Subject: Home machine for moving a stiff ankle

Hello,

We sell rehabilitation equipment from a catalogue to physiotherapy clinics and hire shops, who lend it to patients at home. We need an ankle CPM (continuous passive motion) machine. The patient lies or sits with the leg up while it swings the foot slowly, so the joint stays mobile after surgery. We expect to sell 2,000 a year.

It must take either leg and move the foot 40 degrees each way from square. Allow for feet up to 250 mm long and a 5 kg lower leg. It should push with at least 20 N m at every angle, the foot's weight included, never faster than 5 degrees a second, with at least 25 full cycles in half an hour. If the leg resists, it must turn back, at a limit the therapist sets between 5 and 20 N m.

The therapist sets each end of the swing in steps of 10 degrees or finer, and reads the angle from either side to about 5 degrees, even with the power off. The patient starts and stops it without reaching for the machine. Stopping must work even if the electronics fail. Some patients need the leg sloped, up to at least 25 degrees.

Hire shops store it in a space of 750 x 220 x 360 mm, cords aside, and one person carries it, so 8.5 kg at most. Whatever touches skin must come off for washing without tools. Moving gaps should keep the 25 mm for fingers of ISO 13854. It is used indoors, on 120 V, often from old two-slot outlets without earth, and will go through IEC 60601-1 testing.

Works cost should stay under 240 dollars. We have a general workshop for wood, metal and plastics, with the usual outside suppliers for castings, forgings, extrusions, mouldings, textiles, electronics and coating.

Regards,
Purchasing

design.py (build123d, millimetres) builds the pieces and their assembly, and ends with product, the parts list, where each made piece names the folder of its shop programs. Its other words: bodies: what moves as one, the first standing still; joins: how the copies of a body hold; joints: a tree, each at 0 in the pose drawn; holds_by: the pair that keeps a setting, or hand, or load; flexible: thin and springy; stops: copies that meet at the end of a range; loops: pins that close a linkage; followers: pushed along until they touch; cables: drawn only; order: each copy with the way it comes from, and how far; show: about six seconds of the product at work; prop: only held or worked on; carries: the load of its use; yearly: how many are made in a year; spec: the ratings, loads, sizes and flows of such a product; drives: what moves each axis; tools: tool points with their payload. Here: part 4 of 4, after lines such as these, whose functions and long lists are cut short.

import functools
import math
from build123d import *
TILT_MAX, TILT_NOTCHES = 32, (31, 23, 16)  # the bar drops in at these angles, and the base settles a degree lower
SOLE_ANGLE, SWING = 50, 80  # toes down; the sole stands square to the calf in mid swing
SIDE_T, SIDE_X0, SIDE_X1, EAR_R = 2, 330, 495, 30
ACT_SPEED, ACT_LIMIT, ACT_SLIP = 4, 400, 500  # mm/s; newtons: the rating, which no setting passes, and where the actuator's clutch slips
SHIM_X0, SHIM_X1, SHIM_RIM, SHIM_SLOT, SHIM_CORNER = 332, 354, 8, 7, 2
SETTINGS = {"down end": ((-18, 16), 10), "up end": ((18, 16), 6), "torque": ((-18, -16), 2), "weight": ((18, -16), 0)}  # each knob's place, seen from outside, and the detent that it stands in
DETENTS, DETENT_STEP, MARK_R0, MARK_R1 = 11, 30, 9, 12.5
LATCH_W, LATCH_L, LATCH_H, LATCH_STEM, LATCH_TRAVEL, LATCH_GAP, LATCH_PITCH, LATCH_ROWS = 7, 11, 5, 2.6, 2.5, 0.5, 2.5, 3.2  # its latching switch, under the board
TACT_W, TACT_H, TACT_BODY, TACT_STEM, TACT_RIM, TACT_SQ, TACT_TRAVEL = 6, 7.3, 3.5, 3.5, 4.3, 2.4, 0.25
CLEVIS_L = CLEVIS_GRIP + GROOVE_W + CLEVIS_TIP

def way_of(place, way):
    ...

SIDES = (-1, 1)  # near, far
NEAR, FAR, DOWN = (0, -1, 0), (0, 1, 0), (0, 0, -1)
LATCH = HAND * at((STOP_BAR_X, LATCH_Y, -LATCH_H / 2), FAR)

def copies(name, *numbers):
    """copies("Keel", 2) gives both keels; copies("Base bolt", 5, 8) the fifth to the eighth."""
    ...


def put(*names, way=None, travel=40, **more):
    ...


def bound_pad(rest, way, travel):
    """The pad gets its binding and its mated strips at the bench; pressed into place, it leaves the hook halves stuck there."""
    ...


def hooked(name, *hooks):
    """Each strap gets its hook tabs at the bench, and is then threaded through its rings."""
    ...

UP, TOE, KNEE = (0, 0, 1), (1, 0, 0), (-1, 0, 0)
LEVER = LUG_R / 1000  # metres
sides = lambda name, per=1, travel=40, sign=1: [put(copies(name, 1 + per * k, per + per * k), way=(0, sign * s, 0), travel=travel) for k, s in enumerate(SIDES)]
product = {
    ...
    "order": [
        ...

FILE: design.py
        put("Clevis pin-2", path=[[0, -CLEVIS_L - 3, 0], [0, 0, 100]]), put("E-clip-2", way=UP, travel=15),
        {"group": "housing", "steps": [
            put("Housing wrap-1"), {"group": "bracket", "steps": [put("Saddle bracket-1"), *sides("Saddle nut", 1, 20, -1)]}, put("@bracket", way=UP),
            *[step for wall, nuts, s in zip(("Near wall", "Far wall"), sides("Wall nut", 2, 20, -1), SIDES) for step in (
                {"group": wall, "steps": [put(f"{wall}-1"), nuts]}, put(f"@{wall}", way=(0, s, 0)))],
            *[step for k in (1, 2, 3, 4) for s in [-1 if k < 3 else 1] for step in (
                {"group": f"anchor {k}", "steps": [put(f"Calf ring-{k}"), put(f"Strap anchor-{k}", path=[[0, 0, 8], [0, -12 * s, 0]])]},
                put(f"@anchor {k}", way=(0, s, 0)))],
            *sides("Anchor rivet", 2),
            {"group": "settings", "steps": [put("Setting board-1"), *[put(f"Setting pot-{k}", f"Pot shaft-{k}", way=FAR) for k in (1, 2, 3, 4)],
                                            put("Setting socket-2", way=NEAR), put("Setting lead plug-2", way=NEAR)]},
            put("@settings", path=[[0, -30, 0], [0, 0, -90]]), put("Scale plate-1", way=FAR), put(copies("Pot nut", 4), way=FAR), put(copies("Setting knob", 4), way=FAR),
            {"group": "saddle", "steps": [put("Calf saddle-1"), *sides("Saddle sleeve")]}, put("@saddle", way=UP), *sides("Saddle washer"), *sides("Saddle screw"), *bound_pad("Calf", UP, 40)]},
        put("@housing", way=UP, travel=160),
        put(copies("Flange screw", 3), way=UP), *sides("Side screw", 2), *[put(f"Wall shim-{k}", path=[[SIDE_X0 - SHIM_X1 - 2, 0, 0], [0, 40 * s, 0]]) for k, s in zip((1, 2), SIDES)],
        *hooked("Calf", "Calf", "Far"),
        *[step for name in ("Dial spindle", "Dial face", "Pointer", "Lens", "Bezel") for step in sides(name)],
        {"group": "lower", "steps": [
            put("Lower slab-1"), put(copies("Foot", 4), way=DOWN), put("Hinge strip-1", way=UP), put(copies("Lower leaf", 2), way=UP), put(copies("Hinge screw", 4), way=UP),
            {"group": "keeper", "steps": [put("Prop keeper-1"), put("Stop nut-1", way=UP)]}, put("@keeper", way=UP), put(copies("Keeper screw", 2), way=UP)]},
        # the lower slab slides in from the toe end, so that the keeper's free end passes over the prop's bar; the stop then shuts the bar in
        put("@lower", path=[[0, 0, -1.8], [165, 0, 0], [0, 0, -40]]),
        *sides("Hinge pin", travel=50), put("Stop sleeve-1", way=DOWN), put("Stop washer-1", way=DOWN), put("Stop screw-1", way=DOWN),
        {"group": "switch", "steps": [
            put("Switch base-1"),
            {"group": "keys", "steps": [put("Switch board-1"), put("Tact switch-1", "Tact stem-1", way=UP), put("Tact switch-2", "Tact stem-2", way=UP),
                                        put("Stop switch-1", "Stop stem-1", way=DOWN), put("Stop bar-1", way=way_of(LATCH, UP)), put(copies("Button cap", 2), way=UP)]},
            put("@keys", way=UP), put("Bend relief-1", way=UP), put("Switch top-1", way=UP), put(copies("Switch screw", 2), way=DOWN), put("Overlay-1", way=UP)]},
        put("@switch", way=NEAR), put("Mains plug-1", "Plug blades-1", way=NEAR),
    ],
    "show": [
        {"move": {"tilt": TILT_NOTCHES[2], "up end": (DETENTS - 1 - SETTINGS["up end"][1]) * DETENT_STEP, "torque": DETENT_STEP}, "seconds": 0.8},
        {"move": {"up key": TACT_TRAVEL}, "seconds": 0.1}, {"move": {"ankle": SWING}, "seconds": 1.5}, {"move": {"up key": 0, "down key": TACT_TRAVEL}, "seconds": 0.1},
        {"move": {"ankle": 0}, "seconds": 1.5}, {"move": {"down key": 0, "up end": 0}, "seconds": 0.3},
        {"move": {"down key": TACT_TRAVEL, "up key": TACT_TRAVEL}, "seconds": 0.1}, {"move": {"down key": 0, "up key": 0}, "seconds": 0.1},
        {"move": {"ankle": 3 * SWING / 4}, "seconds": 1}, {"move": {"ankle": 0}, "seconds": 1},
        {"move": {"stop key": LATCH_TRAVEL, "tilt": 0}, "seconds": 0.8},
    ],
    "spec": {"grams": 7440, "volts": 120, "watts": 20, "work": [{"drive": "push", "by": "motor", "out": "ankle", "travel": SWING, "newtons": 20000, "rated": ACT_LIMIT}],
             "loads": [{"joint": "ankle", "newton_metres": math.ceil(ACT_SLIP * LEVER)}]},
}
